We sell automation equipment from a catalogue to small machine shops, labs and technical colleges. Customers ask for one machine that fetches parts, carries them and loads a bench: a mobile cobot, with a six-axis collaborative arm on a self-driving vehicle that has an equipment cabinet and a flat cargo deck.

1. Volume is 100 a year. Build cost is to stay under €35,000 each, with at most €80,000 of tooling in all.
2. The arm handles 10 kg, gripper included, with the load's centre at the tool flange. It reaches 1150 mm from its first axis, to either side, over a 900 mm bench with a 150 mm gripper pointing down.
3. With the vehicle parked, the arm repeats a position within 0.05 mm.
4. Our grippers fit ISO 9409-1-50-4-M6.
5. The deck carries 670 kg, spread and centred, with its centre of mass up to 300 mm above the deck. It offers at least 750 x 500 mm clear, no higher than 450 mm. The load must not tip the vehicle when it brakes.
6. With the arm stowed, the vehicle is at most 1400 mm long and 750 mm wide over everything, and turns on the spot in a 1.5 m aisle. Empty, it weighs at most 400 kg.
7. Fully loaded it drives at 0.9 m/s, climbs 5 % ramps and crosses 10 mm door sills.
8. It works 5.5 hours on a charge and recharges within 2 hours at our existing dock. The dock has two sprung contacts on the centreline, 85 and 125 mm above the floor, and gives 30 A to a 51.2 V battery.
9. It senses people and obstacles on all sides, and stops when either end touches something. A stop button is within reach at both long sides and at the operator's place. Arm and vehicle hold still when power fails.
10. No cable hangs outside the arm.
11. It is used indoors on dry floors, without washing down.

**Design reasoning**

**What the brief asks of the structure**

Loaded, the machine weighs about 1000 kg. A 5 % ramp needs 490 N, and 2 % rolling resistance, which I assume, adds 196 N. The other hard case is the level arm with 10 kg: the payload alone puts 10 x 9.81 x 1.3 = 128 N·m on the shoulder.

**1. The arm stands at one end, on the cabinet**

An arm in the middle would split the 880 mm left beside a 330 mm cabinet into two decks of 440 mm, and the brief wants 750. At the end, the deck stays whole: 880 x 580 mm, 390 mm high. The arm's axis lies on the centreline, so both sides are served alike.

**2. Two driven wheels at mid-length**

A driven axle at one end would swing the other end through a circle of about 2.5 m. With 190 mm wheels at mid-length, the farthest corner is about 665 mm from the turning point, so the circle is about 1.33 m.

Drive wheels and four castors fixed to one rigid frame would leave a drive wheel hanging over a dip. Each wheel therefore shares a rocker with a front castor, on a 40 mm pin. The rocker turns 1.98° each way, which allows at least 456 x sin 1.98° = 15.8 mm between wheel and castor. A spring squeezed from 102 to 76 mm at 36 N/mm presses each rocker down with 936 N, so an empty vehicle keeps its grip. The rear castors are fixed under the arm, as springs there would let it sway.

**3. Wheel drives sized by the ramp**

Each wheel needs (490 + 196) x 0.095 / 2 = 33 N·m. A 2.4 N·m servo through 25:1 gives 60 N·m before losses, and I rate it at 50, with 100 peak. At 1 m/s the motor turns at about 2500 rpm, below its 3000. The gearbox carries the wheel on its own bearings, rated 4 kN.

Each motor's spring brake has 2 N·m. The two hold 2 x 2 x 25 / 0.095 = 1053 N, twice what the ramp asks. If power fails on the move, they and the rolling resistance slow a full load at (1053 + 196) / 1000 = 1.25 m/s².

**4. Arm joints without backlash**

One arc minute of play in a planetary gear would move the tool 0.38 mm at 1300 mm. Strain wave units of 100:1 avoid that. A 19-bit ring on each output resolves 2π x 1300 / 524,288 = 0.016 mm at full reach.

| Joints | Load, estimated | Motor x 100 x 65 % | Reducer's mean limit |
|---|---|---|---|
| J2; J1 is the same unit | 276 N·m level, just under 280 at worst | 280 | 281 |
| J3 | 124 N·m | 156 | 140 |
| J4 to J6 | 20 N·m | 32 | 24 (rated torque) |

The next smaller reducer bears 140 N·m, half of what the shoulder needs. Output bearings are the crossed rollers in the reducers. Spring-applied brakes of 5, 2.5 and 0.6 N·m act on the rotors and hold at least 1.8 times the load of the level arm.

**5. Links of 608 and 566 mm**

With the gripper down at bench height, the links and the 126 mm wrist reach about 1295 mm. The upper arm is a 104 x 3 mm tube of 6061-T6. In its bored end, with 2.7 mm of wall, the 433 N·m peak gives 433,000 / 21,200 = 20 MPa, before the local rise at the pin hole. The diameter serves stiffness.

**6. A steel frame that needs no press tools**

At 100 a year, the cost limit rules out pressed or die-cast frames. Laser-cut S235 plates are tabbed into each other and welded. The floor plate is 10 mm thick, so its edges can take the M4 screws of the covers.

The arm stands on a 150 x 150 x 5 mm tube, 658 mm long. Under 276 N·m its top tips by 276,000 x 658 / (210,000 x 9.8 million) = 0.09 mrad, or 0.11 mm at the tool.

The deck is 8 mm aluminium. Steel of 5 mm would weigh 20 kg instead of 11 and sag a third more.

**7. Few tools, shared between joints**

J1 and J2 share one housing and J4 to J6 another, so six joints need three patterns. The housings and the elbow are sand-cast in A356; die-casting tools would use up the tooling money. Injection moulds are kept for the nose, the wheel cover and three caps; the rubber bands need small press moulds. Lenses are printed, and the hatch is sintered.

**8. Sensing, stopping and power**

Two level scanners look out of slots at the ends, and an upright one stands on each cabinet side behind a guard. Touch edges wrap both ends. There are two stops low on each long side, one on each rear corner of the cabinet and one on the pendant. Any stop slows the drives at 1 m/s² and then opens their contactors, so all eight brakes close by their springs. From 1 m/s that takes 0.5 m, and a response of 0.3 s, which I assume, adds 0.3 m. The scanners' fields are therefore to be set to reach 1.2 m in the direction of travel.

A 51.2 V, 52 Ah battery holds 2660 Wh. At an estimated mean of 480 W, 5.5 hours take 2640, which leaves no reserve. Two copper strips meet the dock at 85 and 125 mm. They are dead until the vehicle is docked. As the floors are dry, a fan may blow out through open slots.

**9. One harness inside the arm**

A supply pair and a CAN bus run from drive board to drive board through hollow shafts, with bores of 22 mm in J1 to J3 and 13 mm in the wrist. Each board sits under its joint's cap, so motor and encoder leads stay in the joint.

**Making**

- Frame: laser, bend, weld; then drill, tap and bore the seats that must align; powder coat.
- Covers: 1.5 mm DC01, lasered, brushed, folded and coated.
- Castings: sand-cast round one core, with the openings milled.
- Joint parts and tube ends: turned.
- Bought: reducers, motors, brakes, bearings, encoders, wheel gearboxes, castors, battery, controllers, scanners and pendant.

**Assembly and service**

1. Weld and machine the lower chassis, upper frame and rockers.
2. Pin on the rockers with their wheels; add castors, charging contacts and end scanners.
3. Fit lower skins, nose and touch edges.
4. Dowel and bolt on the upper frame; draw down the springs with their caps.
5. Fit electrics and battery, then the upper covers and deck.
6. Build each joint in its casting, and join the arm from foot to tool with radial screws under rubber bands.
7. Thread the harness and fit the caps.

A cap comes off to reach a drive board. Encoder rings and rear bearings come off with a puller. Eight screws free the deck over the battery.

**Check against the brief**

1. Cost and tooling: not costed; quotes for parts, moulds and patterns must be added up before release. Shared housings, sand casting and folded sheet serve them.
2. Payload: met at 1150 mm, where J2 bears about 276 x 1150 / 1300 = 244 of 280 N·m by estimate. At full stretch it has almost no reserve, so the arm must be weighed and J2's heating tested, and a load centred farther out must be lighter. Reach: met, 1295 mm. Stretched sideways, the arm shifts the weight 276 / 3335 = 83 mm; the rear castors stand at least 150 mm out.
3. Repeatability: to be tested.
4. Tool flange: met, four M6 on a 50 mm circle, with a 31.5 mm bore, a 63 mm rim and a 6 mm pin hole.
5. Deck size and height: met, 880 x 580 at 390 mm. Strength: the deck plate bears a spread load at about 33 MPa and 2.7 mm sag; the frame and rockers under it are to be tested. Tipping: under a centred full load the rear castors lift at an estimated 2.8 m/s², and under one 210 mm ahead they lift at rest. A 750 mm load can stand (880 - 750) / 2 = 65 mm ahead, which leaves 2.8 x (1 - 65 / 210) = 1.9, and the drives' peak torque would brake at 2.1. They are therefore set to 1 m/s², which counts as 1.5 down a 5 % ramp, and the wheel brakes give 1.25. Brakes can grip harder than rated, so this is to be tested. A shorter full load must stand no more than 65 mm ahead of centre.
6. Size: met with the upper arm stowed upright, 1250 mm long and 679 mm over the side guards. Turning: met, 1.33 m. Mass: met, 330 kg.
7. Speed: met, 1 m/s. Ramp: met, 33 of 50 N·m. Sill: missed from rest, as the front castors need at least 2800 N under a full load and the wheels peak at 2100. With a run, to be tested. The front castors need larger wheels; their size, the drives' peak torque, the room to swivel beside the skins and the height this adds under the front scanner's slot are to be worked out.
8. Running time: 5.5 hours with a new battery, to be tested; missed with an aged one, as there is no reserve. To last 5.5 hours when aged it must be larger; its size and charging time are to be worked out. Charging: 52 / 30 = 1.7 hours plus the final taper; to be tested. Dock heights: met.
9. Sensing and holding: provided, to be tested. The scanners are listed without a safety rating, so rated ones must be chosen and given room. How hard the arm may strike a person isn't shown; its speed and force limits are to be worked out and measured to ISO/TS 15066. After a touch at 1 m/s the vehicle still runs on for up to 0.5 + 0.3 = 0.8 m, and the edges are only 10 mm thick, so it can hurt someone who lies or reaches below the scanners' view. This stays open: the end scanners must look lower, or the edges be deeper and the speed less. Stops: met at all three places. Those low on the sides are only 95 mm above the floor, so one must stoop; the one on each rear corner of the cabinet, 760 mm up, gives each long side one within reach of a standing person.
10. Cables: met, the harness runs inside from the pedestal to the tool module. Its life under turns of 360° each way is to be tested.
11. Dry indoor use: met, as the open slots and bare charging strips need only to stay dry.

One more point is open: the chassis rests on two pivots and two unsprung castors, so a twisted floor can unload one rear castor. The drive wheels keep their contact. Whether the parked arm then rocks, and needs props let down to the floor, is to be worked out.

**Door sills, and a battery without reserve**

The model that follows still lacks the larger front castors, the larger battery and safety-rated scanners. The castors hold up its release, as customers have door sills, and so does the braking until it is tested, as people can be hurt. So do the scanners, the run-on after a touch, the arm's force on people, and the larger battery, as every charge must last 5.5 hours.

design.py (build123d, millimetres) builds the pieces and their assembly, and ends with product, the parts list, where each made piece names the folder of its shop programs. Its other words: bodies: what moves as one, the first standing still; joins: how the copies of a body hold; joints: a tree, each at 0 in the pose drawn; stops: copies that meet at the end of a range; couples: gears, screws, belts and cables; rolls: how it runs on the floor; springs: their two ends; cables: drawn only; order: each copy with the way it comes from, and how far; show: about six seconds of the product at work; along: threaded on before the wire is fixed; carries: the load of its use; yearly: how many are made in a year; spec: the ratings, loads, sizes and flows of such a product; drives: what moves each axis; tools: tool points with their payload. Part 1 of 5:

FILE: design.py
"""Mobile cobot: a six-axis 10 kg arm on a two-wheel vehicle with a cabinet and a cargo deck."""

import math
from functools import cache
from types import SimpleNamespace as Sizes

from build123d import *


# ---------------------------------------------------------------- vehicle: outside
END, SIDE, CORNER = 605, 290, 58  # upper body: half length, half width, corner cut
SKIN, SOFT_BEND, SEAM, FIT = 1.5, 8, 1, 0.5  # sheet of the covers, inner radius at their corners, gap between two, gap to the welded plates
SKIN_Z, SKIRT_Z, DECK_Z, CABINET_Z = 33, 213, 390, 892
DECK_T, DECK_EDGE = 8, 4
EDGE_BREAK = 0.3  # cut edges that a hand meets are chamfered on the plates and brushed round on the covers; drawn square
CABINET_X, REAR_SEAM, FRONT_SEAM = -275, -513.5, 509.5
WAIST, JOG = 271, (378, 429)  # the lower sides are drawn in between two jogs
LOW_CORNER, NOSE, TAIL = 48, 620, -610
SLOT_X, FRONT_LEDGE_Z, REAR_LEDGE_Z, LEDGE_T = 268, 154, 166, 2
NOSE_WALL, NOSE_TOP_T, NOSE_DRAFT, HATCH_Y, HATCH_Z = 4, 3, 0.6, 75, 112
LIGHT_W, LIGHT_Z, LIGHT_TOP, LIGHT_OFF = 11, 74, 24, -1  # upright front lights
REAR_LIGHT_H, REAR_LIGHT_X, REAR_LIGHT_Y, LENS_T = 11, -531, 216, 4
EDGE_Z, EDGE_H, EDGE_T, EDGE_X = 40, 20, 10, 402  # touch edges
CARRIER_NECK, CARRIER_HEAD = (13, 1), (15, 2.5)  # height and depth of the rail that each snaps on
VENT_L, VENT_W, VENT_Z = 212, 9, (256, 320)
STOP_X, STOP_Z, BUTTON_X, PANEL_HOLE = 335, 95, 278, 22.3  # 22 mm panel devices, IEC 60947-5-1
CABINET_STOP_Z, CABINET_BUTTON_Z = 760, (690, 649, 608)
RECESS_W, RECESS_H, RECESS_Z, RECESS_X = 366, 320, 639, -522
PORT_AT, PORT_D = (-393, -209), 40
SIDE_LASER_X, SHELF_Z, SHELF_T, SHELF_W, SHELF_Y = -399, 642, 8, 66, (240, 334)
GUARD_W, GUARD_H, GUARD_T = 70, 85, 4
STRIP_L, STRIP_H, STRIP_T, STRIP_Z, STRIP_X = 84, 22, 10, (85, 125), -603
COVER_R, COVER_FLAT_R, COVER_H, COVER_TOP, COVER_WALL, LUG_T, LUG_AT = 121, 73, 29, 208, 3, 8, (130, 55)
COVER_DRAFT, SHUT_OFF, ROOT_R = 2, 3, 1.5  # mouldings: lean of a wall, and of an edge along which the mould shuts; radius of inside corners
RIB_T, RIB_FOOT = 2, 48  # the ribs that lean the nose's open edges; those at its back start above the floor plate

# ---------------------------------------------------------------- vehicle: frame and drive
INSIDE = SIDE - SKIN
FLOOR_Z, FLOOR_T, MAIN_T, FRAME_T, BULKHEAD_T, GIRDER_T = 35, 10, 6, 12, 15, 4
FLOOR_TOP, MAIN_TOP, GIRDER_TOP = FLOOR_Z + FLOOR_T, SKIRT_Z + MAIN_T, DECK_Z - DECK_T
FRAME_Y, FRAME_END, MID_BULKHEAD_X, MID_BULKHEAD_Y, MID_LEG_Y, ARCH_Z, PORTAL_Z = 168, 400, -352, 215, 118, 110, 140
TAB_L, TAB_SHORT, TAB_PLAY, HOOK_H = 40, 2, 0.3, 20  # the plates of the chassis are tabbed into each other
FRAME_TABS, REAR_TABS, MID_TABS, BRIDGE_TABS = (-270, -140, 140, 340), (-250, -60, 60, 250), (-60, 60), (-130, 130)
GIRDER_FLANGE_Y, GIRDER_END, BEAM_X, FAN_BEAM_X, FAN_BEAM_Y, BEAM_FLANGE, FAN_Z = 232, 540, 22, 587, 200, 47, 288
ANGLE, ANGLE_T, POST_LEG, POST_T, PEDESTAL, PEDESTAL_T, TOP_T = 40, 4, 45, 4, 150, 5, 15
TOP_Z = CABINET_Z - TOP_T
WHEEL_D, WHEEL_W, TRACK, RIM_D, WEB_T = 190, 50, 500, 160, 10
AXLE_Z = WHEEL_D / 2
# With 670 kg whose centre stands 300 over the deck, the rear castors stay down while that centre is within 210 ahead of the deck's middle, and centred up to 2.8 m/s2 of braking
ROCKER_Y, ROCKER_T, ROCKER_Z, PIVOT_X = 195, 20, (55, 140), 255
BUFFER, BUFFER_REACH = (40, 24, 5), 145  # pads on the floor plate, on which the rocker lands either way
ROCK = round(math.degrees(math.asin((ROCKER_Z[0] - FLOOR_TOP - BUFFER[2]) / BUFFER_REACH)), 2)
SPRING_X, SPRING_D, SPRING_WIRE, SPRING_COILS, SPRING_FREE, SPRING_SEAT_T, SPRING_SCREW, HORN = 104, 36, 5.5, 9, 102, 3, 28, (14, 10)
SPRING_Y, SPRING_Z = ROCKER_Y + ROCKER_T / 2, ROCKER_Z[1] + SPRING_SEAT_T
PIN_D, PIN_FLANGE, PIN_PCD, HUB_D, HUB_L, BUSH_D, BUSH_L, BUSH_FLANGE, END_PLAY = 40, 84, 64, 56, 44, 46, 20, 3, 0.5
HUB_Y, BUSH_SEAT = FRAME_Y + FRAME_T + END_PLAY + BUSH_FLANGE, BUSH_D - 0.02
PIN_L = FRAME_T + HUB_L + 2 * (BUSH_FLANGE + END_PLAY)
GEAR_PILOT, GEAR_PCD, GEAR_FLANGE_T, GEAR_L, ADAPTER_L, GEAR_RATIO, WHEEL_PCD, WHEEL_PILOT, SERVO_PILOT, SERVO_PCD = 80, 95, 10, 50, 17, 25, 50, 31.5, 70, 90
SERVO_Z = -ROCKER_T - GEAR_FLANGE_T - ADAPTER_L  # the motor's face, from the rocker's outer face
CASTOR_PLATE_T, CASTOR_HOLES, PAD_L, PAD_W, PAD_T = 5, (35, 32), 100, 92, 12
THROAT_R = 20  # under the rocker's neck, behind the castor pad
FRONT_CASTOR = Sizes(name="Castor", x=480, y=ROCKER_Y + ROCKER_T / 2, h=102, d=75, trail=24, room=136)
REAR_CASTOR = Sizes(name="Rear castor", x=-413, y=180, h=128, d=100, trail=30, room=170)
SCANNER, SCANNER_H, SCANNER_Z, FRONT_SCANNER_X, REAR_SCANNER_X, BRACKET_T = 60, 50, 104, 550, -552, 3
BATTERY, BATTERY_X, STRAP_X, STRAP_W, STRAP_T = (420, 300, 152), 290, 125, 40, 2
HOOK_Z, HOOK_T, PENDANT_X, PENDANT_W, PENDANT_Y = 715, 3, -592, 304, (-163, 41, 56)
CAMERA_X, EAR_T, SWITCH_AT = 90, 2, (-558, 514)
SKIN_FLANGES, SKIN_FLANGE_Y, SKIRT_FOOT = ((-330, -125), (130, 205)), 214, (30, 400, 2)
DUCT_L, DUCT_W, DUCT_AT, SIDE_DUCT, CABLE_HOLE, EDGE_LEAD = 180, 44, (-166, -8), (225, 243), 25, (490, 47.5)  # cable ways

# ---------------------------------------------------------------- arm
ARM_X, SHOULDER_H, UPPER_ARM, FOREARM, WRIST_Y, WRIST_H, TOOL_L = -413, 165, 608, 566, 164, 126, 113
LEAN = 30
FOOT_D, FOOT_RIM, FOOT_PCD = 206, 10, 170
FOOT_FLAT, FOOT_EARTH = 80, 15
UPPER_TUBE, FORE_TUBE, PLUG_L, PLUG_SEAT = (104, 3), (85, 2.5), 35, 0.3  # diameter and wall; the ends are bored for their plugs
ELBOW_LEG, ELBOW_BEND, ELBOW_WALL = 78, 61, 4.5
RUNNING_GAP, SEAM_SLOPE, CAP_WALL, CAP_SEAT = 0.5, 20, 2.5, 3
CAP_LUG = 14  # how far the lugs for a cap's screws reach down from the seam
WELL_NOTCH, WELL_LAND = 1.5, 0.6  # where a screw's well runs out of the dome, a notch of this radius leaves its lip a land
LIGHT_RING, LIGHT_T, TOOL_PCD, TOOL_SPIGOT, TOOL_BORE, TOOL_PILOT = (33.6, 39), 5, 74, 84, 58, 2
STANDOFF, BOARD_T, COLLAR_H, O_RING = 8, 1.6, 5.5, 2
THERMAL_T, THERMAL_W, THERMAL_ARC = 8.5, 16, 70  # the soft pad under the bridge of a large or medium drive board: free thickness, width and angle
CLOCK_D, CLOCK_SEAT, CLOCK_Z, CLOCK_IN, CLOCK_SLOT = 4, 3.98, 4.5, 6, (4.04, 7)  # a pin in each spigot enters a slot under the band
LIP, FLOAT, BRAKE_SPIGOT, BRAKE_GRIP, DISC_T, HUB_FLAT, HUB_PILOT = 1, 0.3, 1.4, 7, 2.5, 1.5, 2  # the rotors' rear bearings and the brakes
RING_T, RING_GRIP, READ_GAP, HEAD_SIZE, SHIM_T, LID_T, LID_LIP = (2, 4), 0.04, 0.5, (14, 17, 3.5), 0.5, 2.5, 1.5  # the encoders


def socket_sizes(d, band, m, count, length):
    """The ring in which each link takes the next: a bore for its spigot, and sunk radial screws under a rubber band."""
    return Sizes(d=d, band=band, m=m, count=count, length=length, seat=d - 3, bore=d - 14)


BASE_SOCKET, ELBOW_SOCKET = socket_sizes(150, 14, 5, 12, 16), socket_sizes(120, 14, 5, 8, 16)
TUBE_SOCKET, WRIST_SOCKET = socket_sizes(114, 14, 5, 8, 16), socket_sizes(94, 12, 4, 6, 12)

# Supply plugs, which lie on the boards: pitch, length from the pins to the free wire, height of the wire, and its diameter
XT60, XT30 = Sizes(pitch=7.2, reach=32, axis=4.1, wire=4), Sizes(pitch=5, reach=22, axis=2.6, wire=2.4)

# Encoders and drive boards: diameters of cover, rings, cable tube's bearing and hole, radii of standoffs, read head and sockets, and heights of the wiring
LARGE_REAR = Sizes(d=106, posts=47.5, ring=(56, 64), inner_ring=42, bearing=(25, 32, 4), head=25, hole=26, sockets=27, bus=36, rise=22,
                   plugs={"tube": XT60, "branch": XT60}, terminal=Sizes(r=29, pitch=9.52, axis=7, depth=8))
MEDIUM_REAR = Sizes(d=92, posts=41, ring=(48, 56), inner_ring=42, bearing=(25, 32, 4), head=23.5, hole=26, sockets=25, bus=31, rise=20,
                    plugs={"tube": XT30, "branch": XT60}, terminal=Sizes(r=23, pitch=5.08, axis=5, depth=5.3))
SMALL_REAR = Sizes(d=68, posts=29.5, ring=(34, 42), inner_ring=29, bearing=(15, 21, 4), head=15.5, hole=15, sockets=19, bus=19, rise=15.5,
                   plugs={"tube": XT30, "branch": XT30}, terminal=Sizes(r=19, pitch=3.5, axis=3, depth=4.5))


def joint_sizes(**given):
    """A joint's places along its barrel, from the mouth toward the cap, worked out from its reducer, motor, bearing and brake."""
    j = Sizes(**given)
    j.mouth = j.gear.od + 1
    j.shoulder = j.gear.seat + j.flange_t
    j.input_end = j.gear.length - 1
    j.rotor_z = j.input_end + j.motor.offset
    j.stack_z = j.rotor_z + 2
    j.wall_z = j.stack_z + j.motor.stack + j.motor.coil + 1.5
    j.bearing_z = j.wall_z + LIP + FLOAT
    j.rear_z = j.bearing_z + j.bearing[2] + FLOAT + BRAKE_SPIGOT
    j.web_z = j.input_end + j.screws[2] - 2 * j.gear.in_m + 1
    j.brake_end = j.rear_z + j.brake.height
    j.track_z = j.brake_end + 0.5 + RING_T[0]
    j.lid_z = j.track_z + READ_GAP + HEAD_SIZE[2] + SHIM_T
    j.tube_end = j.lid_z + j.rear.bearing[2] + LIP
    j.board_z = j.lid_z + LID_T + STANDOFF
    return j


# Barrels, branches and caps. The reducers have the flanges, bolt circles and ratings of the high-torque SHG-2UH series (size 17: SHF, with a wider flange).
# Sizes 32 and 25 bear a mean torque of 281 and 140 N m, and their motors give 280 and 156 all day at 65 % efficiency; all are wound for the joints' speeds at 48 V.
# A brake holds at least 1.8 times what the level arm and its payload put on the rotor
LARGE = joint_sizes(
    name="Large", d=150, wall=5, axis_z=98, branch=95.5, branch_d=149, blend=6, seam=50, crown=86, cap_m=3, cap_angles=[22.5 + 45 * k for k in range(8)], output=BASE_SOCKET, socket=BASE_SOCKET,
    flange_t=5, sleeve=122, can=121, web=9, tube=(27, 22), bearing=(60, 78, 10), hub=63, rear=LARGE_REAR, screws=(25, 16, 50), speed=180,
    gear=Sizes(size=32, od=142, t=11, pcd=132, m=5, body=115, depth=32.5, seat=25, length=65.5, bore=36, shaft=44, out=97, out_pcd=72, out_m=5,
               inlet=54, in_pcd=45, in_m=4, rated=280, peak=433, grams=(2900, 900, 400)),
    motor=Sizes(od=115, stack=25, coil=6.5, gap_d=87, bore=72, rim=2.8, slots=24, poles=28, offset=-0.5, torque=4.3, amps=28, core=2.6, lead=(48.5, 6), grams=(549, 370, 367)),
    brake=Sizes(od=104, height=18, torque=5, watts=12, grams=(620, 30)))
MEDIUM = joint_sizes(
    name="Medium", d=120, wall=4, axis_z=77.5, branch=84, branch_d=114, blend=9, seam=48, crown=88, cap_m=3, cap_angles=(45, 135, 225, 315), output=ELBOW_SOCKET, socket=TUBE_SOCKET,
    flange_t=4, sleeve=95, can=92, web=7, tube=(27, 22), bearing=(50, 65, 7), hub=54, rear=MEDIUM_REAR, screws=(20, 12, 45), speed=225,
    gear=Sizes(size=25, od=110, t=9, pcd=102, m=4, body=90, depth=27.5, seat=21, length=55.5, bore=29, shaft=35, out=76, out_pcd=57, out_m=4,
               inlet=42, in_pcd=35.5, in_m=3, rated=140, peak=204, grams=(1300, 420, 200)),
    motor=Sizes(od=85, stack=23, coil=5.5, gap_d=63, bore=51, rim=2.2, slots=18, poles=20, offset=-0.5, torque=2.4, amps=20, core=2, lead=(39, 5), grams=(291, 170, 191)),
    brake=Sizes(od=90, height=16, torque=2.5, watts=10, grams=(400, 20)))
SMALL = joint_sizes(
    name="Small", d=94, wall=3.5, axis_z=57.5, branch=68, branch_d=93, blend=8, seam=41, crown=77, cap_m=3, cap_angles=(0, 120, 240), output=WRIST_SOCKET, socket=WRIST_SOCKET,
    flange_t=3, sleeve=68, can=66, web=6, tube=(17, 13), bearing=(35, 44, 5), hub=38, rear=SMALL_REAR, screws=(16, 10, 30), speed=225,
    gear=Sizes(size=17, od=84, t=7, pcd=74, m=3, body=64, depth=28.5, seat=20, length=56.5, bore=19, shaft=24, out=54, out_pcd=40, out_m=3,
               inlet=32, in_pcd=25.5, in_m=3, rated=24, peak=54, grams=(680, 200, 120)),
    motor=Sizes(od=60, stack=10, coil=4.5, gap_d=43, bore=33, rim=1.8, slots=18, poles=20, offset=1, torque=0.5, amps=5.5, core=1.4, lead=(27, 4), grams=(68, 72, 54)),
    brake=Sizes(od=66, height=13, torque=0.6, watts=5, grams=(172, 8)))
RATIO, RING_L = 100, 14
POST_ANGLE, HEAD_ANGLE, LID_PORT = 90, 185, 6
SOCKET_ANGLES = {"motor": 30, "branch bus": 72, "tube power": 150, "encoder": 198, "branch power": 270, "brake": 304, "tube bus": 342}

# The ends of the link tubes; pin is the angle of the dowel through tube and plug
UPPER_ROOT = Sizes(socket=BASE_SOCKET, tube=UPPER_TUBE, flare=17, pin=270)
UPPER_TIP = Sizes(socket=TUBE_SOCKET, tube=UPPER_TUBE, flare=5, pin=270)
FORE_ROOT = Sizes(socket=ELBOW_SOCKET, tube=FORE_TUBE, flare=14, pin=0)
FORE_TIP = Sizes(socket=WRIST_SOCKET, tube=FORE_TUBE, flare=5, pin=90)
FOOT_H = SHOULDER_H - LARGE.axis_z - RUNNING_GAP
TOOL_H = TOOL_L - SMALL.axis_z - RUNNING_GAP
UPPER_TUBE_L = UPPER_ARM - LARGE.branch - MEDIUM.branch - UPPER_ROOT.flare - UPPER_TIP.flare
FORE_TUBE_L = FOREARM - ELBOW_LEG - SMALL.branch - FORE_ROOT.flare - FORE_TIP.flare

# ---------------------------------------------------------------- metric screws
PITCH = {2.5: 0.45, 3: 0.5, 4: 0.7, 5: 0.8, 6: 1, 8: 1.25, 10: 1.5}
CLEAR = {2.5: 2.9, 3: 3.4, 4: 4.5, 5: 5.5, 6: 6.6, 8: 9, 10: 11}
CAP_HEAD = {2.5: 4.5, 3: 5.5, 4: 7, 5: 8.5, 6: 10, 8: 13, 10: 16}
KEY = {2.5: 2, 3: 2.5, 4: 3, 5: 4, 6: 5, 8: 6, 10: 8}
CLINCH = {4: Sizes(hole=5.4, d=7.9, t=2), 6: Sizes(hole=8.7, d=11, t=4)}

STANDING, HANGING = (Align.CENTER, Align.CENTER, Align.MIN), (Align.CENTER, Align.CENTER, Align.MAX)
X, Y, Z = Vector(1, 0, 0), Vector(0, 1, 0), Vector(0, 0, 1)
BOTH = (-1, 1)


# ================================================================ sketches and features
def on(point, normal=Z):
    """A place on a face; its z looks out of the work."""
    return Location(Plane(origin=point, z_dir=normal))


def polar(r, angle, z=0):
    return Vector(r * math.cos(math.radians(angle)), r * math.sin(math.radians(angle)), z)


def bolt_circle(pcd, count, z, normal=Z, start=0):
    return [on(polar(pcd / 2, start + 360 * k / count, z), normal) for k in range(count)]


def round_about(d, count, z):
    """Places round a cylinder, looking outward."""
    return [on(polar(d / 2, angle, z), polar(1, angle)) for angle in (360 * (k + 0.5) / count for k in range(count))]


def sunk(places, depth):
    return [place * Pos(0, 0, -depth) for place in places]


def outline(corners, plane=Plane.XY):
    """A closed sketch; a corner's third number is its radius."""
    with BuildSketch(plane) as sketch:
        Polygon(*[c[:2] for c in corners], align=None)
        for c in corners:
            if len(c) > 2:
                fillet(sketch.vertices().sort_by_distance((*c[:2], 0))[0], c[2])
    return sketch.sketch


def mirrored(half):
    """The corners of one half, and their mirror images across the first axis."""
    return half + [(c[0], -c[1], *c[2:]) for c in reversed(half) if c[1]]


def section(corners):
    """The half section of a turned piece, as (radius, z); a corner's third number is its chamfer."""
    points = []
    for k, c in enumerate(corners):
        here, ends = Vector(c[:2]), (corners[k - 1], corners[(k + 1) % len(corners)])
        points += [tuple(here + (Vector(e[:2]) - here).normalized() * c[2])[:2] for e in ends] if len(c) > 2 else [c]
    return outline(points, Plane.XZ)


def bent(path, t, plane=Plane.XY):
    """The section of a bent sheet that lies to the left of its path; a corner's third number is the inner radius."""
    ways = [(Vector(b[:2]) - Vector(a[:2])).normalized() for a, b in zip(path, path[1:])]
    near, far = [], []
    for c, a, b in zip(path, ways[:1] + ways, ways + ways[-1:]):
        other = Vector(c[:2]) + Z.cross(a + b) * (t / (1 + a.dot(b)))
        left = a.cross(b).Z > 0
        near.append((*c[:2], c[2] + t * left) if len(c) > 2 else c)
        far.append((other.X, other.Y, c[2] + t * (not left)) if len(c) > 2 else (other.X, other.Y))
    return outline(near + far[::-1], plane)


def rounded(width, height, r, centre=(0, 0), plane=Plane.XY):
    with BuildSketch(plane) as sketch:
        with Locations(centre):
            RectangleRounded(width, height, r)
    return sketch.sketch


def block(xs, ys, zs, mode=Mode.ADD):
    with Locations((sum(xs) / 2, sum(ys) / 2, sum(zs) / 2)):
        Box(*(abs(b - a) for a, b in (xs, ys, zs)), mode=mode)


def disc(d, z0, z1, mode=Mode.ADD, at=(0, 0)):
    with Locations((*at, z0)):
        Cylinder(d / 2, z1 - z0, align=STANDING, mode=mode)


def holes(places, d, depth):
    """Holes from each place inward, open a little outward for a curved face."""
    with Locations(*sunk(places, -0.3)):
        Cylinder(d / 2, depth + 0.3, align=HANGING, mode=Mode.SUBTRACT)


def countersinks(places, m, depth):
    """Clearance holes for ISO 10642 heads, which lie flush with each place."""
    holes(places, CLEAR[m], depth)
    with Locations(*sunk(places, -0.5)):
        Cone(m / 2, 1.12 * m + 0.5, 0.62 * m + 0.5, align=HANGING, mode=Mode.SUBTRACT)


def seen_from(frame, places):
    """Places of the product in the coordinates of a piece that stands at frame."""
    return [frame.inverse() * place for place in places]


# ================================================================ standard parts
def make_cap_screw(m, length):  # ISO 4762
    with BuildPart() as screw:
        revolve(section([(0, -length), (m / 2, -length, 0.12 * m), (m / 2, 0), (CAP_HEAD[m] / 2, 0), (CAP_HEAD[m] / 2, m), (0, m)]), Axis.Z)
        with BuildSketch(Plane.XY.offset(m)):
            RegularPolygon(KEY[m] / 2, 6, major_radius=False)
        extrude(amount=-0.55 * m, mode=Mode.SUBTRACT)
    return screw.part


def make_button_screw(m, length):  # ISO 7380
    with BuildPart() as screw:
        revolve(section([(0, -length), (m / 2, -length, 0.12 * m), (m / 2, 0), (0.95 * m, 0), (0.95 * m, 0.09 * m), (0.75 * m, 0.36 * m), (0.42 * m, 0.55 * m), (0, 0.55 * m)]), Axis.Z)
        with BuildSketch(Plane.XY.offset(0.55 * m)):
            RegularPolygon(0.31 * m, 6, major_radius=False)
        extrude(amount=-0.35 * m, mode=Mode.SUBTRACT)
    return screw.part


def make_sunk_screw(m, length):  # ISO 10642
    with BuildPart() as screw:
        revolve(section([(0, -length), (m / 2, -length, 0.1 * m), (m / 2, -0.62 * m), (1.12 * m, 0), (0, 0)]), Axis.Z)
        with BuildSketch():
            RegularPolygon(0.31 * m, 6, major_radius=False)
        extrude(amount=-0.4 * m, mode=Mode.SUBTRACT)
    return screw.part


def make_hex_bolt(m, length):  # ISO 4017, threaded to the head
    with BuildPart() as bolt:
        revolve(section([(0, -length), (m / 2, -length, 0.1 * m), (m / 2, 0), (0, 0)]), Axis.Z)
        with BuildSketch():
            RegularPolygon(CAP_HEAD[m] / 2, 6, major_radius=False)
        extrude(amount=2 * m / 3)
    return bolt.part


def make_tapping_screw():  # 2.9 x 9.5, pan head
    with BuildPart() as screw:
        revolve(section([(0, -9.5), (1.45, -9.5, 0.8), (1.45, 0), (2.8, 0), (2.8, 2.2, 1), (0, 2.2)]), Axis.Z)
    return screw.part


def make_dowel(d, length):  # ISO 2338
    with BuildPart() as pin:
        revolve(section([(0, 0), (d / 2, 0, 0.1 * d), (d / 2, length, 0.1 * d), (0, length)]), Axis.Z)
    return pin.part


def make_clinch_nut(m):
    c = CLINCH[m]
    with BuildPart() as nut:
        revolve(section([(m / 2, -0.9), (c.hole / 2, -0.9), (c.hole / 2, 0), (c.d / 2, 0), (c.d / 2, c.t), (m / 2, c.t)]), Axis.Z)
    return nut.part


def make_standoff(height):  # M3, male and female
    with BuildPart() as post:
        with BuildSketch():
            RegularPolygon(2.75, 6, major_radius=False)
        extrude(amount=height)
        disc(3, -6, 0)
        holes([on((0, 0, height))], 3, 6)
    return post.part


def make_ring(inner, outer, z0, z1):
    """Any plain bought ring: a bearing's race, an encoder's magnet, a ring of lamps."""
    with BuildPart() as ring:
        disc(outer, z0, z1)
        disc(inner, z0, z1, Mode.SUBTRACT)
    return ring.part


# ================================================================ arm: places of screws, in each piece's coordinates
def socket_screws(s):
    """Seen from the socket's end face, whose z looks at the next link."""
    return round_about(s.seat - 0.6, s.count, -s.band / 2)


def spigot_threads(s, shoulder_z=0):
    return round_about(s.bore, s.count, shoulder_z - s.band / 2)


def clock_pin(s, shoulder_z=0):
    return on((s.bore / 2, 0, shoulder_z - CLOCK_Z), X)


def tube_pin(e, z):
    return on(polar(e.tube[0] / 2, e.pin, z), polar(1, e.pin))


def branch_end(j):
    return Location(Plane(origin=(0, j.branch, j.axis_z), x_dir=X, z_dir=Y))


def seam_plane(j, slope=SEAM_SLOPE, height=None):
    normal = (0, -math.sin(math.radians(slope)), math.cos(math.radians(slope)))
    return Plane(origin=(0, 0, j.axis_z + (height or j.seam)), x_dir=X, z_dir=normal)


def cap_screws(j):
    """Along the barrel, on the slanted seam between housing and cap."""
    spots = [polar(j.d / 2 - 5.5, angle, j.axis_z + j.seam) for angle in j.cap_angles]
    return [on(p + Z * p.Y * math.tan(math.radians(SEAM_SLOPE))) for p in spots]


def reducer_screws(j, z):
    return bolt_circle(j.gear.pcd, 12, z, -Z, 15)


def output_screws(j, z):
    return bolt_circle(j.gear.out_pcd, 12, z, -Z)


def rotor_screws(j, z):
    return bolt_circle(j.gear.in_pcd, 6, z)


def board_posts(rear, z):
    return bolt_circle(2 * rear.posts, 3, z, start=POST_ANGLE)


def brake_screws(rear, z):
    return bolt_circle(2 * rear.posts, 3, z, start=POST_ANGLE - 30)


def lid_screws(rear, z):
    return bolt_circle(2 * rear.posts, 3, z, start=POST_ANGLE + 30)


def read_head_screws(z):
    return [on((0, 5.5 * k, z)) for k in BOTH]


def read_head_at(j):
    return Rot(0, 0, HEAD_ANGLE) * Pos(j.rear.head, 0, j.lid_z - SHIM_T)


def lid_port(j):
    """Where the read head's lead and plug pass the encoder cover's rim."""
    return on(polar(j.rear.d / 2, HEAD_ANGLE, j.lid_z - LID_PORT / 2 - 0.2), polar(1, HEAD_ANGLE))


def lead_way(j, z):
    """Where the motor's leads leave its housing."""
    return polar(j.motor.lead[0], SOCKET_ANGLES["motor"], z)


ELBOW_ENDS = [Location(Plane(origin=Y * ELBOW_LEG, x_dir=X, z_dir=Y)), Location(Plane(origin=X * ELBOW_LEG, x_dir=Y, z_dir=X))]
FOOT_SCREWS = bolt_circle(FOOT_PCD, 4, FOOT_RIM, start=45)
FOOT_DOWELS = bolt_circle(FOOT_PCD, 2, 0, -Z, 90)
TOOL_SCREWS = bolt_circle(TOOL_PCD, 6, LIGHT_RING[1] + 7)
TOOL_DOWEL = on(polar(TOOL_PCD / 2, 90, LIGHT_RING[1]))
TOOL_PORTS = [on(polar(WRIST_SOCKET.d / 2 - 0.5, angle, 21), polar(1, angle)) for angle in (110, 235)]
TOOL_BOARD_SCREWS = bolt_circle(36, 2, LIGHT_RING[1] - TOOL_PILOT, -Z)
LAMP_LEAD = on(polar(TOOL_SPIGOT / 2, 30, LIGHT_RING[0] + 1.5), polar(1, 30))


# ================================================================ arm: castings and covers
def cut_slot(s, end):
    with Locations(end * Pos(s.bore / 2 + 3, 0, 0)):
        Box(12, *CLOCK_SLOT, align=HANGING, mode=Mode.SUBTRACT)


def cut_socket(s, end):
    """Machines a socket on the end of a casting."""
    with Locations(end):
        Cylinder(s.bore / 2, s.band + 1, align=HANGING, mode=Mode.SUBTRACT)
        Cone(s.bore / 2, s.bore / 2 + 0.5, 0.5, align=HANGING, mode=Mode.SUBTRACT)
        add(make_ring(s.seat, s.d + 2, -s.band, 0), mode=Mode.SUBTRACT)
    countersinks([end * place for place in socket_screws(s)], s.m, 8)
    cut_slot(s, end)


def housing_skin(j, stock=0):
    """Barrel and branch, blended in the crotch and cut off on the slant for the cap."""
    with BuildPart() as skin:
        with Locations(Pos(0, 0, -stock) * Rot(0, 0, -90)):
            Cylinder(j.d / 2, j.axis_z + j.d, align=STANDING)
        with Locations(Plane(origin=(0, 0, j.axis_z), x_dir=Z, z_dir=Y)):
            Cylinder(j.branch_d / 2, j.branch + stock, align=STANDING)
        fillet([e for e in skin.edges() if e.geom_type not in (GeomType.LINE, GeomType.CIRCLE)], j.blend)
        split(bisect_by=seam_plane(j).offset(stock), keep=Keep.BOTTOM)
    return skin.part


def housing_room(j, past=1):
    """The room inside, which leaves a ring for the reducer's screws and lugs for the cap's."""
    ring_end, inner = j.shoulder + RING_L, j.d / 2 - j.wall
    top = j.axis_z + j.seam + inner * math.tan(math.radians(SEAM_SLOPE)) + past + 3
    with BuildPart() as branch:
        with Locations(Plane(origin=(0, 0, j.axis_z), x_dir=Z, z_dir=Y)):
            Cylinder(j.socket.bore / 2 - 2, j.branch + past, align=STANDING)
        disc(j.d - 1, 0, ring_end + 2, Mode.SUBTRACT)
    with BuildPart() as room:
        revolve(outline([(0, -past), (j.mouth / 2 - 2, -past), (j.mouth / 2 - 2, j.shoulder - 2, 3), (j.sleeve / 2 - 2, j.shoulder - 2), (j.sleeve / 2 - 2, ring_end),
                         (inner, ring_end + 4, 3), (inner, top), (0, top)], Plane.XZ).rotate(Axis.Z, -90), Axis.Z)
        add(branch.part)
        with Locations(*sunk(cap_screws(j), CAP_LUG)):
            Cylinder(j.cap_m + 2.2, CAP_LUG + 3, align=STANDING, mode=Mode.SUBTRACT)
    return room.part


def make_joint_housing(j):
    with BuildPart() as housing:
        add(housing_skin(j))
        add(housing_room(j), mode=Mode.SUBTRACT)
        revolve(section([(0, 0), (j.mouth / 2 + 0.8, 0), (j.mouth / 2, 0.8), (j.mouth / 2, j.shoulder), (j.sleeve / 2, j.shoulder),
                         (j.sleeve / 2, j.shoulder + RING_L + 2), (0, j.shoulder + RING_L + 2)]), Axis.Z, mode=Mode.SUBTRACT)
        holes(reducer_screws(j, j.shoulder), j.gear.m, 2 * j.gear.m + 1)
        holes(sunk(cap_screws(j), -1), j.cap_m, 3 * j.cap_m)
        cut_socket(j.socket, branch_end(j))
    return housing.part


def cap_skin(j, wall=0):
    """The cap's dome: rings that turn from the slanted seam to the level crown."""
    r, rise = j.d / 2 + 0.6, j.crown - j.seam
    rings = [(20, -0.12, 1.003), (20, 0.04, 1), (16.5, 0.24, 0.993), (12, 0.48, 0.974), (7.5, 0.7, 0.935), (3.5, 0.87, 0.865), (1, 0.965, 0.77), (0, 1, 0.66)]
    wires = []
    for slope, high, wide in rings:
        plane = seam_plane(j, slope, j.seam + rise * high - wall * max(high, 0.2))
        radius = r * wide - wall * (1 - max(high, 0) ** 3 / 2)
        wires.append(Wire([Edge.make_ellipse(radius, radius / math.cos(math.radians(slope)), plane)]))
    return Solid.make_loft(wires)


def cap_room(j, wall=CAP_WALL):
    """The dome's inside, less a drafted pillar round each screw."""
    with BuildPart() as room:
        add(cap_skin(j, wall))
        for place, angle in zip(sunk(cap_screws(j), 12), j.cap_angles):
            with BuildSketch(Plane(origin=place.position, x_dir=polar(1, angle))) as pillar:
                SlotCenterPoint((5, 0), (0, 0), CAP_HEAD[j.cap_m] + 0.4 + 0.8 * wall)
            with BuildSketch(Plane(origin=place.position + Z * 75, x_dir=polar(1, angle))) as top:
                SlotCenterPoint((5, 0), (0, 0), CAP_HEAD[j.cap_m] + 4.4 + 0.8 * wall)
            loft([pillar.sketch, top.sketch], ruled=True, mode=Mode.SUBTRACT)
    return room.part


def make_joint_cap(j):
    seats, well, dome = sunk(cap_screws(j), -CAP_SEAT), CAP_HEAD[j.cap_m] / 2 + 0.2, cap_skin(j)
    with BuildPart() as cap:
        add(dome)
        add(cap_room(j), mode=Mode.SUBTRACT)
        split(bisect_by=seam_plane(j), keep=Keep.TOP)
        holes(seats, CLEAR[j.cap_m], CAP_SEAT + 1)
        with Locations(*seats):
            Cone(well, well + 1, 60, align=STANDING, mode=Mode.SUBTRACT)
        for seat, angle in zip(seats, j.cap_angles):
            lip = max(p.Z for p, _ in dome.find_intersection_points(Axis(seat.position + polar(well + 0.4 + WELL_LAND, angle), Z)))
            across = Plane(origin=(seat.position.X, seat.position.Y, lip), x_dir=polar(1, angle + 90), z_dir=polar(1, angle))
            extrude(outline([(-WELL_NOTCH, 0, WELL_NOTCH), (WELL_NOTCH, 0, WELL_NOTCH), (well, 12), (-well, 12)], across), 2 * well, mode=Mode.SUBTRACT)
    return cap.part


def elbow_body(d, leg):
    with BuildPart() as body:
        with BuildLine() as path:
            FilletPolyline((0, leg), (0, 0), (leg, 0), radius=ELBOW_BEND)
        with BuildSketch(Plane(origin=(0, leg, 0), x_dir=X, z_dir=Y)):
            Circle(d / 2)
        sweep(path=path.line)
    return body.part


def elbow_room(past=1):
    s = ELBOW_SOCKET
    with BuildPart() as room:
        add(elbow_body(s.d - 2 * ELBOW_WALL, ELBOW_BEND + 1))
        with Locations(*sunk(ELBOW_ENDS, -past)):
            Cylinder(s.bore / 2 - 2, ELBOW_LEG - ELBOW_BEND + past, align=HANGING)
        with Locations(*sunk(ELBOW_ENDS, ELBOW_LEG - ELBOW_BEND - 1)):
            Cone(s.d / 2 - ELBOW_WALL, s.bore / 2 - 2, 4, align=STANDING)
    return room.part


def make_elbow():
    with BuildPart() as elbow:
        add(elbow_body(ELBOW_SOCKET.d, ELBOW_LEG))
        add(elbow_room(), mode=Mode.SUBTRACT)
        for end in ELBOW_ENDS:
            cut_socket(ELBOW_SOCKET, end)
    return elbow.part


FOOT_POCKET = [(FOOT_PCD / 2 - 15.7, 0, 9), (FOOT_D / 2 + 10, -30.6), (FOOT_D / 2 + 10, 30.6)]


def make_foot():
    s, neck = BASE_SOCKET, FOOT_H - BASE_SOCKET.band
    with BuildPart() as foot:
        revolve(section([(s.bore / 2, 0, 0.5), (FOOT_D / 2, 0, 0.5), (FOOT_D / 2, FOOT_RIM, 1), (FOOT_D / 2 - 4, FOOT_RIM), (s.d / 2 + 1, neck),
                         (s.seat / 2, neck), (s.seat / 2, FOOT_H), (s.bore / 2, FOOT_H, 0.5)]), Axis.Z)
        for k in range(4):  # pockets for the bolts
            extrude(outline(FOOT_POCKET, Plane.XY.offset(FOOT_RIM).rotated((0, 0, 45 + 90 * k))), FOOT_H, mode=Mode.SUBTRACT)
        block((-FOOT_D, -FOOT_FLAT), (-FOOT_D, FOOT_D), (0, neck), Mode.SUBTRACT)
        holes([on(polar(FOOT_D / 2, FOOT_EARTH, FOOT_RIM / 2), polar(1, FOOT_EARTH))], 4, 8)
        holes(FOOT_SCREWS, CLEAR[8], FOOT_RIM)
        holes(FOOT_DOWELS[:1], 8.02, 10)
        holes(FOOT_DOWELS[1:], 8.2, 10)
        countersinks([Pos(0, 0, FOOT_H) * place for place in socket_screws(s)], s.m, 8)
        cut_slot(s, Pos(0, 0, FOOT_H))
    return foot.part


def make_band(s):
    bore, outside = s.seat / 2 - 1, s.d / 2 + 0.2  # tight on its seat
    with BuildPart() as band:
        revolve(section([(bore, 0), (outside, 0, 0.4), (outside, s.band, 0.4), (bore, s.band)]), Axis.Z)
    return band.part


def make_link_tube(root, length):
    outer, inner, depth = root.tube[0] / 2, root.tube[0] / 2 - root.tube[1], PLUG_L + 1
    seat = inner + PLUG_SEAT
    with BuildPart() as pipe:
        revolve(section([(seat, 0, 0.5), (outer, 0), (outer, length), (seat, length, 0.5), (seat, length - depth), (inner, length - depth - 1), (inner, depth + 1), (seat, depth)]), Axis.Z)
        holes([tube_pin(root, z) for z in (PLUG_L / 2, length - PLUG_L / 2)], CLOCK_SLOT[0], root.tube[1] + 1)
    return pipe.part


def make_tube_end(e):
    """Spigot, flared collar, and the plug that is bonded and pinned into the tube."""
    s, tube, plug = e.socket, e.tube[0] / 2, e.tube[0] / 2 - e.tube[1] + PLUG_SEAT - 0.1
    spigot, inner, low = s.bore / 2 - 0.025, s.bore / 2 - 2 * s.m - 2, 0.5 - s.band
    flare = [(s.d / 2, 3), (tube + (s.d / 2 - tube) * 0.35, e.flare * 0.55)] if e.flare > 10 else [(s.d / 2, 2)]
    with BuildPart() as end:
        revolve(section([(inner, low, 0.5), (spigot, low, 0.8), (spigot, 0), (s.d / 2, 0), *flare, (tube, e.flare), (plug, e.flare),
                         (plug, e.flare + PLUG_L, 1), (plug - 4, e.flare + PLUG_L, 0.5), (plug - 4, max(e.flare - 4, 6)), (inner, -1)]), Axis.Z)
        holes(spigot_threads(s), s.m, 2 * s.m + 3)
        holes([clock_pin(s)], CLOCK_SEAT, CLOCK_IN + 1)
        holes([tube_pin(e, e.flare + PLUG_L / 2)], CLOCK_SEAT, e.tube[1] + 5)
    return end.part


def make_tool_body():
    s, (a, b) = WRIST_SOCKET, LIGHT_RING
    with BuildPart() as body:
        revolve(section([(s.bore / 2, 0, 0.5), (s.seat / 2, 0), (s.seat / 2, s.band), (s.d / 2, s.band), (s.d / 2, a), (TOOL_SPIGOT / 2, a), (TOOL_SPIGOT / 2, b, 0.5),
                         (TOOL_BORE / 2, b, 0.5), (TOOL_BORE / 2, 27), (s.bore / 2, 27)]), Axis.Z)
        holes(sunk(TOOL_SCREWS, 7), 4, 8)
        countersinks([Rot(180, 0, 0) * place for place in socket_screws(s)], s.m, 8)
        cut_slot(s, Rot(180, 0, 0))
        holes([TOOL_DOWEL], CLOCK_SEAT, CLOCK_IN)
        holes(TOOL_PORTS, 8, 10)
        holes([LAMP_LEAD], 2.5, 14)
        with Locations(*TOOL_PORTS):
            Cylinder(6.5, 2, align=STANDING, mode=Mode.SUBTRACT)  # spot faces
    return body.part


def make_light_ring():
    with BuildPart() as ring:
        disc(WRIST_SOCKET.d, 0, LIGHT_T)
        disc(TOOL_SPIGOT + 3.6, 0, LIGHT_T, Mode.SUBTRACT)
    return ring.part


def make_tool_flange():  # ISO 9409-1-50-4-M6
    b, pilot = LIGHT_RING[1], TOOL_BORE / 2 - 0.025
    with BuildPart() as flange:
        revolve(section([(0, b - TOOL_PILOT), (pilot, b - TOOL_PILOT, 0.5), (pilot, b), (WRIST_SOCKET.d / 2, b), (WRIST_SOCKET.d / 2, b + 7, 2), (31.5, b + 7), (31.5, TOOL_H, 0.5),
                         (15.75, TOOL_H, 0.5), (15.75, TOOL_H - 6), (0, TOOL_H - 6)]), Axis.Z)
        holes(bolt_circle(50, 4, TOOL_H, start=45), 6, 10)
        holes([on((0, 25, TOOL_H))], 6, 7)
        countersinks(TOOL_SCREWS, 4, 8)
        holes([on(TOOL_DOWEL.position, -Z)], CLOCK_SLOT[0], 4.5)
        holes(TOOL_BOARD_SCREWS, 3, 7)
    return flange.part


def make_tool_port():
    """M8 panel socket or button, screwed in from outside."""
    with BuildPart() as port:
        revolve(section([(0, -12), (4, -12), (4, 0), (6, 0), (6, 2, 0.6), (3, 2), (3, 1), (0, 1)]), Axis.Z)
    return port.part


def make_tool_module():
    with BuildPart() as module:
        disc(48, 0, 4)
        block((-10, 10), (-16, 16), (4, 8))
        holes(bolt_circle(36, 2, 4), CLEAR[3], 4)
    return module.part


# ================================================================ arm: inside a joint
def make_output_flange(j):
    g, s = j.gear, j.output
    spigot, collar, root, dish = s.bore / 2 - 0.025, j.mouth / 2 - 0.25, j.mouth / 2 - 1.75, g.out_pcd / 2 + g.out_m + 3
    with BuildPart() as flange:
        revolve(section([(j.tube[0] / 2 - 0.48, -j.web, 0.3), (dish, -j.web), (dish, -s.band, 0.5), (spigot, -s.band, 0.8), (spigot, -RUNNING_GAP), (collar, -RUNNING_GAP),
                         (collar, 1.4), (root, 1.4), (root, 4.1), (collar, 4.1), (collar, COLLAR_H, 0.3), (g.body / 2 + 1, COLLAR_H), (g.body / 2 + 1, 2),
                         (g.out / 2 + 0.02, 2, 0.3), (g.out / 2 + 0.02, 0), (g.shaft / 2 + 1.5, 0), (g.shaft / 2 + 1.5, -2), (j.tube[0] / 2 - 0.48, -2)]), Axis.Z)
        holes(output_screws(j, -j.web), CLEAR[g.out_m], j.web)
        holes(spigot_threads(s, -RUNNING_GAP), s.m, 3 * s.m - 2)
        holes([clock_pin(s, -RUNNING_GAP)], CLOCK_SEAT, CLOCK_IN + 1)
    return flange.part


def make_cable_tube(j):
    """Bonded in the output flange; its far end carries the output's encoder ring, and runs in a bearing of the encoder cover."""
    outer, inner, journal, ring_z = j.tube[0] / 2, j.tube[1] / 2, j.rear.bearing[0] / 2 - 0.005, j.track_z - RING_T[1]
    pilot = outer - 0.5 + RING_GRIP / 2
    with BuildPart() as tube:
        revolve(section([(inner, -j.web, 0.3), (outer - 0.5, -j.web, 0.3), (outer - 0.5, -2), (outer, -2), (outer, ring_z), (pilot, ring_z), (pilot, j.track_z),
                         (journal, j.lid_z - FLOAT), (journal, j.tube_end, 0.3), (inner, j.tube_end, 0.3)]), Axis.Z)
    return tube.part


def make_motor_housing(j):
    """The rear bearing's outer ring floats between a lip and the brake's spigot."""
    g, m, race = j.gear, j.motor, j.bearing[1] / 2 + 0.015
    sleeve, body_end, stack_end = j.sleeve / 2 - 0.05, g.seat + g.depth + 1, j.stack_z + m.stack
    stator_mouth = [(m.od / 2 + 0.025, body_end, 0.5), (g.body / 2 + 0.025, body_end)] if m.od < g.body else []
    with BuildPart() as can:
        revolve(section([(g.body / 2 + 0.025, g.seat, 0.5), (g.od / 2, g.seat, 0.3), (g.od / 2, j.shoulder, 0.5), (sleeve, j.shoulder), (sleeve, body_end + 2), (j.can / 2, body_end + 4),
                         (j.can / 2, j.rear_z, 0.5), (race, j.rear_z, 0.5), (race, j.wall_z + LIP), (race - 2, j.wall_z + LIP), (race - 2, j.wall_z),
                         (m.od / 2 - 0.8, j.wall_z), (m.od / 2 - 0.8, stack_end), (m.od / 2 + 0.025, stack_end), *stator_mouth]), Axis.Z)
        holes(reducer_screws(j, g.seat), CLEAR[g.m], j.flange_t)
        holes(brake_screws(j.rear, j.rear_z), 3, 6)
        holes([on(lead_way(j, j.rear_z))], m.lead[1], j.rear_z - j.wall_z)
    return can.part


def make_rotor_shaft(j):
    """Centred on the reducer's input, and centres the brake hub."""
    g, seat, end = j.gear, j.motor.bore / 2 - 0.02, j.bearing_z + HUB_PILOT
    with BuildPart() as shaft:
        revolve(section([(g.inlet / 2 + 0.01, j.input_end - 4, 0.3), (seat + 2.5, j.input_end - 4, 0.3), (seat + 2.5, j.rotor_z), (seat, j.rotor_z), (seat, j.wall_z - 1),
                         (g.inlet / 2, j.wall_z), (g.inlet / 2, end, 0.3), (g.bore / 2, end), (g.bore / 2, j.input_end), (g.inlet / 2 + 0.01, j.input_end)]), Axis.Z)
        holes(rotor_screws(j, end), CLEAR[g.in_m], end - j.input_end)
    return shaft.part


def make_brake_hub(j):
    """The rotor's rear journal, with two flats for the brake's disc and a pilot for the motor's encoder ring."""
    g, journal, pilot = j.gear, j.bearing[0] / 2 + 0.005, (j.rear.ring[0] + RING_GRIP) / 2
    well, foot, collar, ring_z = max(g.in_pcd + CAP_HEAD[g.in_m] + 1, j.rear.inner_ring + 2) / 2, j.bearing_z + HUB_PILOT, j.bearing_z + j.bearing[2], j.track_z - RING_T[0]
    with BuildPart() as hub:
        revolve(section([(g.bore / 2, foot), (g.inlet / 2 + 0.01, foot), (g.inlet / 2 + 0.01, j.bearing_z, 0.3), (journal, j.bearing_z, 0.4), (journal, collar), (j.hub / 2, collar),
                         (j.hub / 2, ring_z, 0.5), (pilot, ring_z), (pilot, j.track_z, 0.3), (well, j.track_z), (well, j.web_z), (g.bore / 2, j.web_z)]), Axis.Z)
        for s in BOTH:
            block((s * (j.hub / 2 - HUB_FLAT), s * j.hub), (-j.hub, j.hub), (j.rear_z + 1, j.track_z), Mode.SUBTRACT)
        holes(rotor_screws(j, j.web_z), CLEAR[g.in_m], j.web_z - foot)
    return hub.part


def lining_d(j):
    return 2 * j.motor.lead[0] - j.motor.lead[1] - 4


def make_brake(j):
    """Drawn with the power on. Without it, springs press the armature on the lined disc, and that on the plate."""
    bore, spigot, slot, gap = j.hub / 2 + 0.5, j.bearing[1] / 2 - 0.01, lining_d(j) / 2 + 0.5, (j.rear_z + 1.9, j.rear_z + 2.1 + DISC_T)
    with BuildPart() as brake:
        revolve(section([(spigot - 2, j.rear_z - BRAKE_SPIGOT), (spigot, j.rear_z - BRAKE_SPIGOT, 0.3), (spigot, j.rear_z), (j.brake.od / 2, j.rear_z), (j.brake.od / 2, j.brake_end, 0.3),
                         (bore, j.brake_end), (bore, gap[1]), (slot, gap[1]), (slot, gap[0]), (bore, gap[0]), (bore, j.rear_z), (spigot - 2, j.rear_z)]), Axis.Z)
        holes(brake_screws(j.rear, j.brake_end), CLEAR[3], j.brake.height)
        holes(brake_screws(j.rear, j.brake_end), 6, j.brake.height - BRAKE_GRIP)
        holes(lid_screws(j.rear, j.brake_end), 3, 8)
        with BuildSketch(Plane.XY.offset(j.rear_z).rotated((0, 0, SOCKET_ANGLES["motor"]))):  # notch for the motor's leads
            SlotCenterPoint((j.brake.od / 2, 0), (j.motor.lead[0], 0), j.motor.lead[1])
        extrude(amount=j.brake.height, mode=Mode.SUBTRACT)
    return brake.part


def make_brake_disc(j):
    with BuildPart() as lined:
        with BuildSketch(mode=Mode.PRIVATE) as bore:
            Circle(j.hub / 2 + 0.05)
            Rectangle(j.hub - 2 * HUB_FLAT + 0.06, j.hub + 1, mode=Mode.INTERSECT)
        disc(lining_d(j), 0, DISC_T)
        extrude(bore.sketch, DISC_T, mode=Mode.SUBTRACT)
    return lined.part


def make_encoder_cover(j):
    """Centred on the brake. It carries the cable tube's bearing, the read head and the drive board."""
    rear, top, pilot, race = j.rear, j.lid_z + LID_T, j.brake.od / 2 + 0.02, j.rear.bearing[1] / 2 - 0.005
    with BuildPart() as lid:
        revolve(section([(race, j.lid_z, 0.3), (rear.posts - 5, j.lid_z), (rear.posts - 5, j.brake_end), (pilot, j.brake_end), (pilot, j.brake_end - LID_LIP, 0.3), (rear.d / 2, j.brake_end - LID_LIP),
                         (rear.d / 2, top, 0.3), (race + 2, top), (race + 2, j.tube_end, 0.3), (race - 1.2, j.tube_end), (race - 1.2, j.tube_end - LIP), (race, j.tube_end - LIP)]), Axis.Z)
        countersinks(lid_screws(rear, top), 3, top - j.brake_end)
        holes(board_posts(rear, top), 3, 7)
        holes([read_head_at(j) * place for place in read_head_screws(SHIM_T + LID_T)], CLEAR[2.5], LID_T)
        holes([lid_port(j)], LID_PORT, rear.d / 2 - rear.posts + 6)
    return lid.part


def board_socket(rear, name):
    """On top of a drive board, with its pins along x and the board's middle along y."""
    r = {"motor": rear.terminal.r, "encoder": rear.sockets, "brake": rear.sockets + 8}.get(name, rear.bus if "bus" in name else rear.d / 2 - 5)
    return Pos(polar(r, SOCKET_ANGLES[name], BOARD_T)) * Rot(0, 0, SOCKET_ANGLES[name] + 90)


def make_drive_board(rear):
    with BuildPart() as board:
        disc(rear.d, 0, BOARD_T)
        holes([on(Z * BOARD_T)], rear.hole, BOARD_T)
        holes(board_posts(rear, BOARD_T), 3.2, BOARD_T)
    return board.part


def make_thermal_pad(rear):
    """Squeezed by the board, it leads the heat of transistors and shunts into the encoder cover."""
    outer = rear.d / 2 - 1
    with BuildPart() as pad:
        revolve(section([(outer - THERMAL_W, 0), (outer, 0), (outer, THERMAL_T), (outer - THERMAL_W, THERMAL_T)]), Axis.Z, THERMAL_ARC)
    return pad.part


def make_reducer_housing(j):
    g = j.gear
    with BuildPart() as case:
        revolve(section([(g.out / 2 + 0.45, 3), (g.body / 2, 3, 0.8), (g.body / 2, g.seat - g.t), (g.od / 2, g.seat - g.t), (g.od / 2, g.seat), (g.body / 2, g.seat),
                         (g.body / 2, g.seat + g.depth, 0.8), (g.inlet / 2 + 0.45, g.seat + g.depth), (g.inlet / 2 + 0.45, j.input_end - 12.4),
                         (g.shaft / 2 + 0.45, j.input_end - 12.4), (g.shaft / 2 + 0.45, g.seat - 2), (g.out / 2 + 0.45, g.seat - 2)]), Axis.Z)
        holes(reducer_screws(j, g.seat - g.t), CLEAR[g.m], g.t)
    return case.part

def make_reducer_output(j):
    g = j.gear
    with BuildPart() as output:
        revolve(section([(g.shaft / 2 + 0.45, 0), (g.out / 2, 0, 0.5), (g.out / 2, g.seat - 2.3), (g.shaft / 2 + 0.45, g.seat - 2.3)]), Axis.Z)
        holes(output_screws(j, 0), g.out_m, 1.5 * g.out_m)
    return output.part


def make_reducer_input(j):
    g = j.gear
    with BuildPart() as shaft:
        revolve(section([(g.bore / 2, -1), (g.shaft / 2, -1, 0.5), (g.shaft / 2, j.input_end - 12), (g.inlet / 2, j.input_end - 12), (g.inlet / 2, j.input_end, 0.3), (g.bore / 2, j.input_end)]), Axis.Z)
        holes(rotor_screws(j, j.input_end), g.in_m, 9)
    return shaft.part


def make_stator(j):
    m = j.motor
    with BuildPart() as stack:
        disc(m.od, j.stack_z, j.stack_z + m.stack)
        disc(m.gap_d, j.stack_z, j.stack_z + m.stack, Mode.SUBTRACT)
        with Locations((0, 0, j.stack_z)):
            with PolarLocations(m.gap_d / 2, m.slots):
                Box(2.4, 1.2, m.stack, align=STANDING, mode=Mode.SUBTRACT)  # slot mouths
    return stack.part


def make_windings(j):
    m = j.motor
    outer, inner = m.od / 2 - m.rim, m.gap_d / 2 + 1.3
    with BuildPart() as coils:
        for z, way in ((j.stack_z, -1), (j.stack_z + m.stack, 1)):
            revolve(section([(inner, z), (outer, z), (outer, z + way * m.coil, 1.5), (inner, z + way * m.coil, 1.5)]), Axis.Z)
    return coils.part


def make_rotor(j):
    m = j.motor
    with BuildPart() as rotor:
        disc(m.gap_d - 1.2, j.rotor_z, j.rotor_z + m.stack + 4)
        disc(m.bore, j.rotor_z, j.rotor_z + m.stack + 4, Mode.SUBTRACT)
        with Locations((0, 0, j.rotor_z)):
            with PolarLocations(m.gap_d / 2 - 0.6, m.poles):
                Box(4, 0.6, m.stack + 4, align=STANDING, mode=Mode.SUBTRACT)  # between the magnets
    return rotor.part


def make_outer_race(bearing):
    return make_ring(sum(bearing[:2]) / 2 + 0.2, bearing[1], 0, bearing[2])


def make_inner_race(bearing):
    return make_ring(bearing[0], sum(bearing[:2]) / 2 - 0.2, 0, bearing[2])


def make_o_ring(j):
    with BuildPart() as ring:
        Torus(j.mouth / 2 - 1.75 + O_RING / 2, O_RING / 2)
    return ring.part


def make_read_head():
    with BuildPart() as head:
        Box(*HEAD_SIZE, align=HANGING)
        holes(read_head_screws(0), 2.5, HEAD_SIZE[2])
    return head.part


def make_lead_bush():
    return make_ring(4, LID_PORT + 0.3, -11, 0)


def make_head_shim():
    """Peeled at assembly until the head stands READ_GAP over its rings."""
    with BuildPart() as shim:
        Box(*HEAD_SIZE[:2], SHIM_T, align=STANDING)
        holes(read_head_screws(SHIM_T), CLEAR[2.5], SHIM_T)
    return shim.part


# ================================================================ vehicle: places of screws, in the product's coordinates
def side_plane(y):
    """Upright along the vehicle: its sketch is (x, z), its thickness runs toward -y."""
    return Location(Plane.XZ.offset(-y))


def cross_plane(x):
    """Upright across the vehicle: its sketch is (y, z), its thickness runs toward +x."""
    return Location(Plane.YZ.offset(x))


def on_side(side, y, spots):
    return [on((x, side * y, z), side * Y) for x, z in spots]


def from_above(z, spots):
    return [on((x, y, z)) for x, y in spots]


def four(x, y, dx, dy):
    return [(x + i * dx, y + k * dy) for i in BOTH for k in BOTH]


NOSE_R = ((SIDE - LOW_CORNER) ** 2 + (NOSE - END) ** 2) / (2 * (NOSE - END))
REAR_BULKHEAD_X, FRONT_BULKHEAD_X, LEDGE_Z = REAR_SEAM, SLOT_X - FRAME_T, FRONT_LEDGE_Z - LEDGE_T
FRAME_MID = FRAME_Y + FRAME_T / 2
FRAME_BOLTS = [(x, s * FRAME_MID) for x in (-300, -130, -10, 100, 225) for s in BOTH]
BULKHEAD_BOLTS = [(x + BULKHEAD_T / 2, s * y) for x in (REAR_BULKHEAD_X, MID_BULKHEAD_X) for y in (105, 198) for s in BOTH]
FRAME_DOWELS = [(-215, s * FRAME_MID) for s in BOTH]
SKIN_SCREWS = [(x, s * (SKIN_FLANGE_Y + 10)) for s in BOTH for x in (-315, -225, -140, 160, 195)]
SPRINGS_AT = [(SPRING_X, s * SPRING_Y) for s in BOTH]
SPRING_SCREWS = four(SPRING_X, 0, SPRING_SCREW, SPRING_Y)
SKIRT_FOOT_SCREWS = [(SKIN + SKIRT_FOOT[0] / 2 - END, s * 150) for s in BOTH]
LEDGE_SCREWS = [(x, s * FRAME_MID) for x in (290, 385) for s in BOTH]
DECK_SCREWS = [(x, s * 251) for x in (-227, 40, 448) for s in BOTH] + [(562, s * 120) for s in BOTH]
DECK_HOLES = [(69, s * 251) for s in BOTH]
STRAP_SCREWS = four(BATTERY_X, 0, STRAP_X, BATTERY[1] / 2 + 38)
SKIRT_SCREWS = [(x, z) for x in (-503, FRONT_SEAM - 10.5) for z in (245, 348)]
FRONT_SKIRT_SCREWS = [(FRONT_SEAM + 9.5, z) for z in (245, 348)]
PANEL_SCREWS = [(x, z) for x in (-503, -297) for z in (427, 759)]
FRONT_PANEL_SCREWS = [on((CABINET_X, y, z), X) for y, z in [(0, 863)] + [(s * 254, z) for s in BOTH for z in (427, 759, 863)]]
RETURN_Y, SHELL_SCREW_Z = 266, (450, 560, 735, 830)
LUG_SCREWS = four(0, AXLE_Z, *LUG_AT)
STOPS_AT, BUTTON_AT = [(s * STOP_X, STOP_Z) for s in BOTH], (BUTTON_X, STOP_Z)
SHELF_SCREWS = [(SIDE_LASER_X + s * 22, 264) for s in BOTH]
GUARD_SCREWS = [(SIDE_LASER_X + s * 25, SHELF_Z + SHELF_T / 2) for s in BOTH]
FAN_SCREWS = four(0, FAN_Z, 35.75, 35.75)  # 80 mm fan
BLOCK_T = 15
BLOCK_SCREWS = [on((STRIP_X + BLOCK_T / 2, s * 32, FLOOR_Z), -Z) for s in BOTH]
STRIP_HOLD, STRIP_TERMINAL, SLEEVE_D, SLEEVE_L = (-36, 18), 36, 10, 17  # a copper sleeve leads from each strip through the block to its lug
STRIP_SCREWS = [on((STRIP_X + BLOCK_T, y, z), X) for z in STRIP_Z for y in STRIP_HOLD]
STRIP_TERMINALS = [Location(Plane(origin=(STRIP_X, STRIP_TERMINAL, z), x_dir=Y, z_dir=X)) for z in STRIP_Z]
LUG_L, LUG_AXIS, LUG_SHEET = 21.8, 3.4, 1  # ring terminals of the charging cables
HATCH_SCREWS = [(603, s * 60) for s in BOTH]
CABLE_PORTS = [(SIDE_DUCT[0], s * SIDE_DUCT[1]) for s in BOTH]
EDGE_LEADS = [(s * EDGE_LEAD[0], EDGE_LEAD[1]) for s in BOTH]


def side_edge_screws(end, side):
    """Through the touch edge's carrier and a side skin into the floor plate; the places lie on the skin. The edge has no switch over them."""
    return on_side(side, SIDE, [(end * x, EDGE_Z) for x in (445, 470)])


def nose_screws(side):
    turns = [math.degrees(math.asin(side * y / NOSE_R)) for y in (50, 195)]
    return [on(X * (NOSE - NOSE_R) + polar(NOSE_R, a, EDGE_Z), polar(1, a)) for a in turns] + on_side(side, SIDE, [(535, EDGE_Z)])


def tail_screws(side):
    return [on((TAIL, side * y, EDGE_Z), -X) for y in (70, 195)] + on_side(side, SIDE, [(-535, EDGE_Z)])


def return_screws():
    """Through a rear post into the nuts of the shell's turned-in edge; the driver comes through the front post."""
    return [on((REAR_SEAM + ANGLE_T, s * RETURN_Y, z), X) for z in SHELL_SCREW_Z for s in BOTH]


def bracket_screws(scanner):
    return [scanner * on((-8, s * 41, FLOOR_TOP + BRACKET_T - SCANNER_Z)) for s in BOTH]


FRONT_SCANNER, REAR_SCANNER = Pos(FRONT_SCANNER_X, 0, SCANNER_Z), Pos(REAR_SCANNER_X, 0, SCANNER_Z) * Rot(0, 0, 180)
SCANNER_THREADS = [on((-SCANNER / 2, s * 22, 22), -X) for s in BOTH]


def on_corner(z, side=-1):
    """The middle of a cut rear corner of the cabinet. Each carries a stop, and the right one the buttons too."""
    return on((CORNER / 2 - END, side * (SIDE - CORNER / 2), z), Vector(-1, side, 0).normalized())
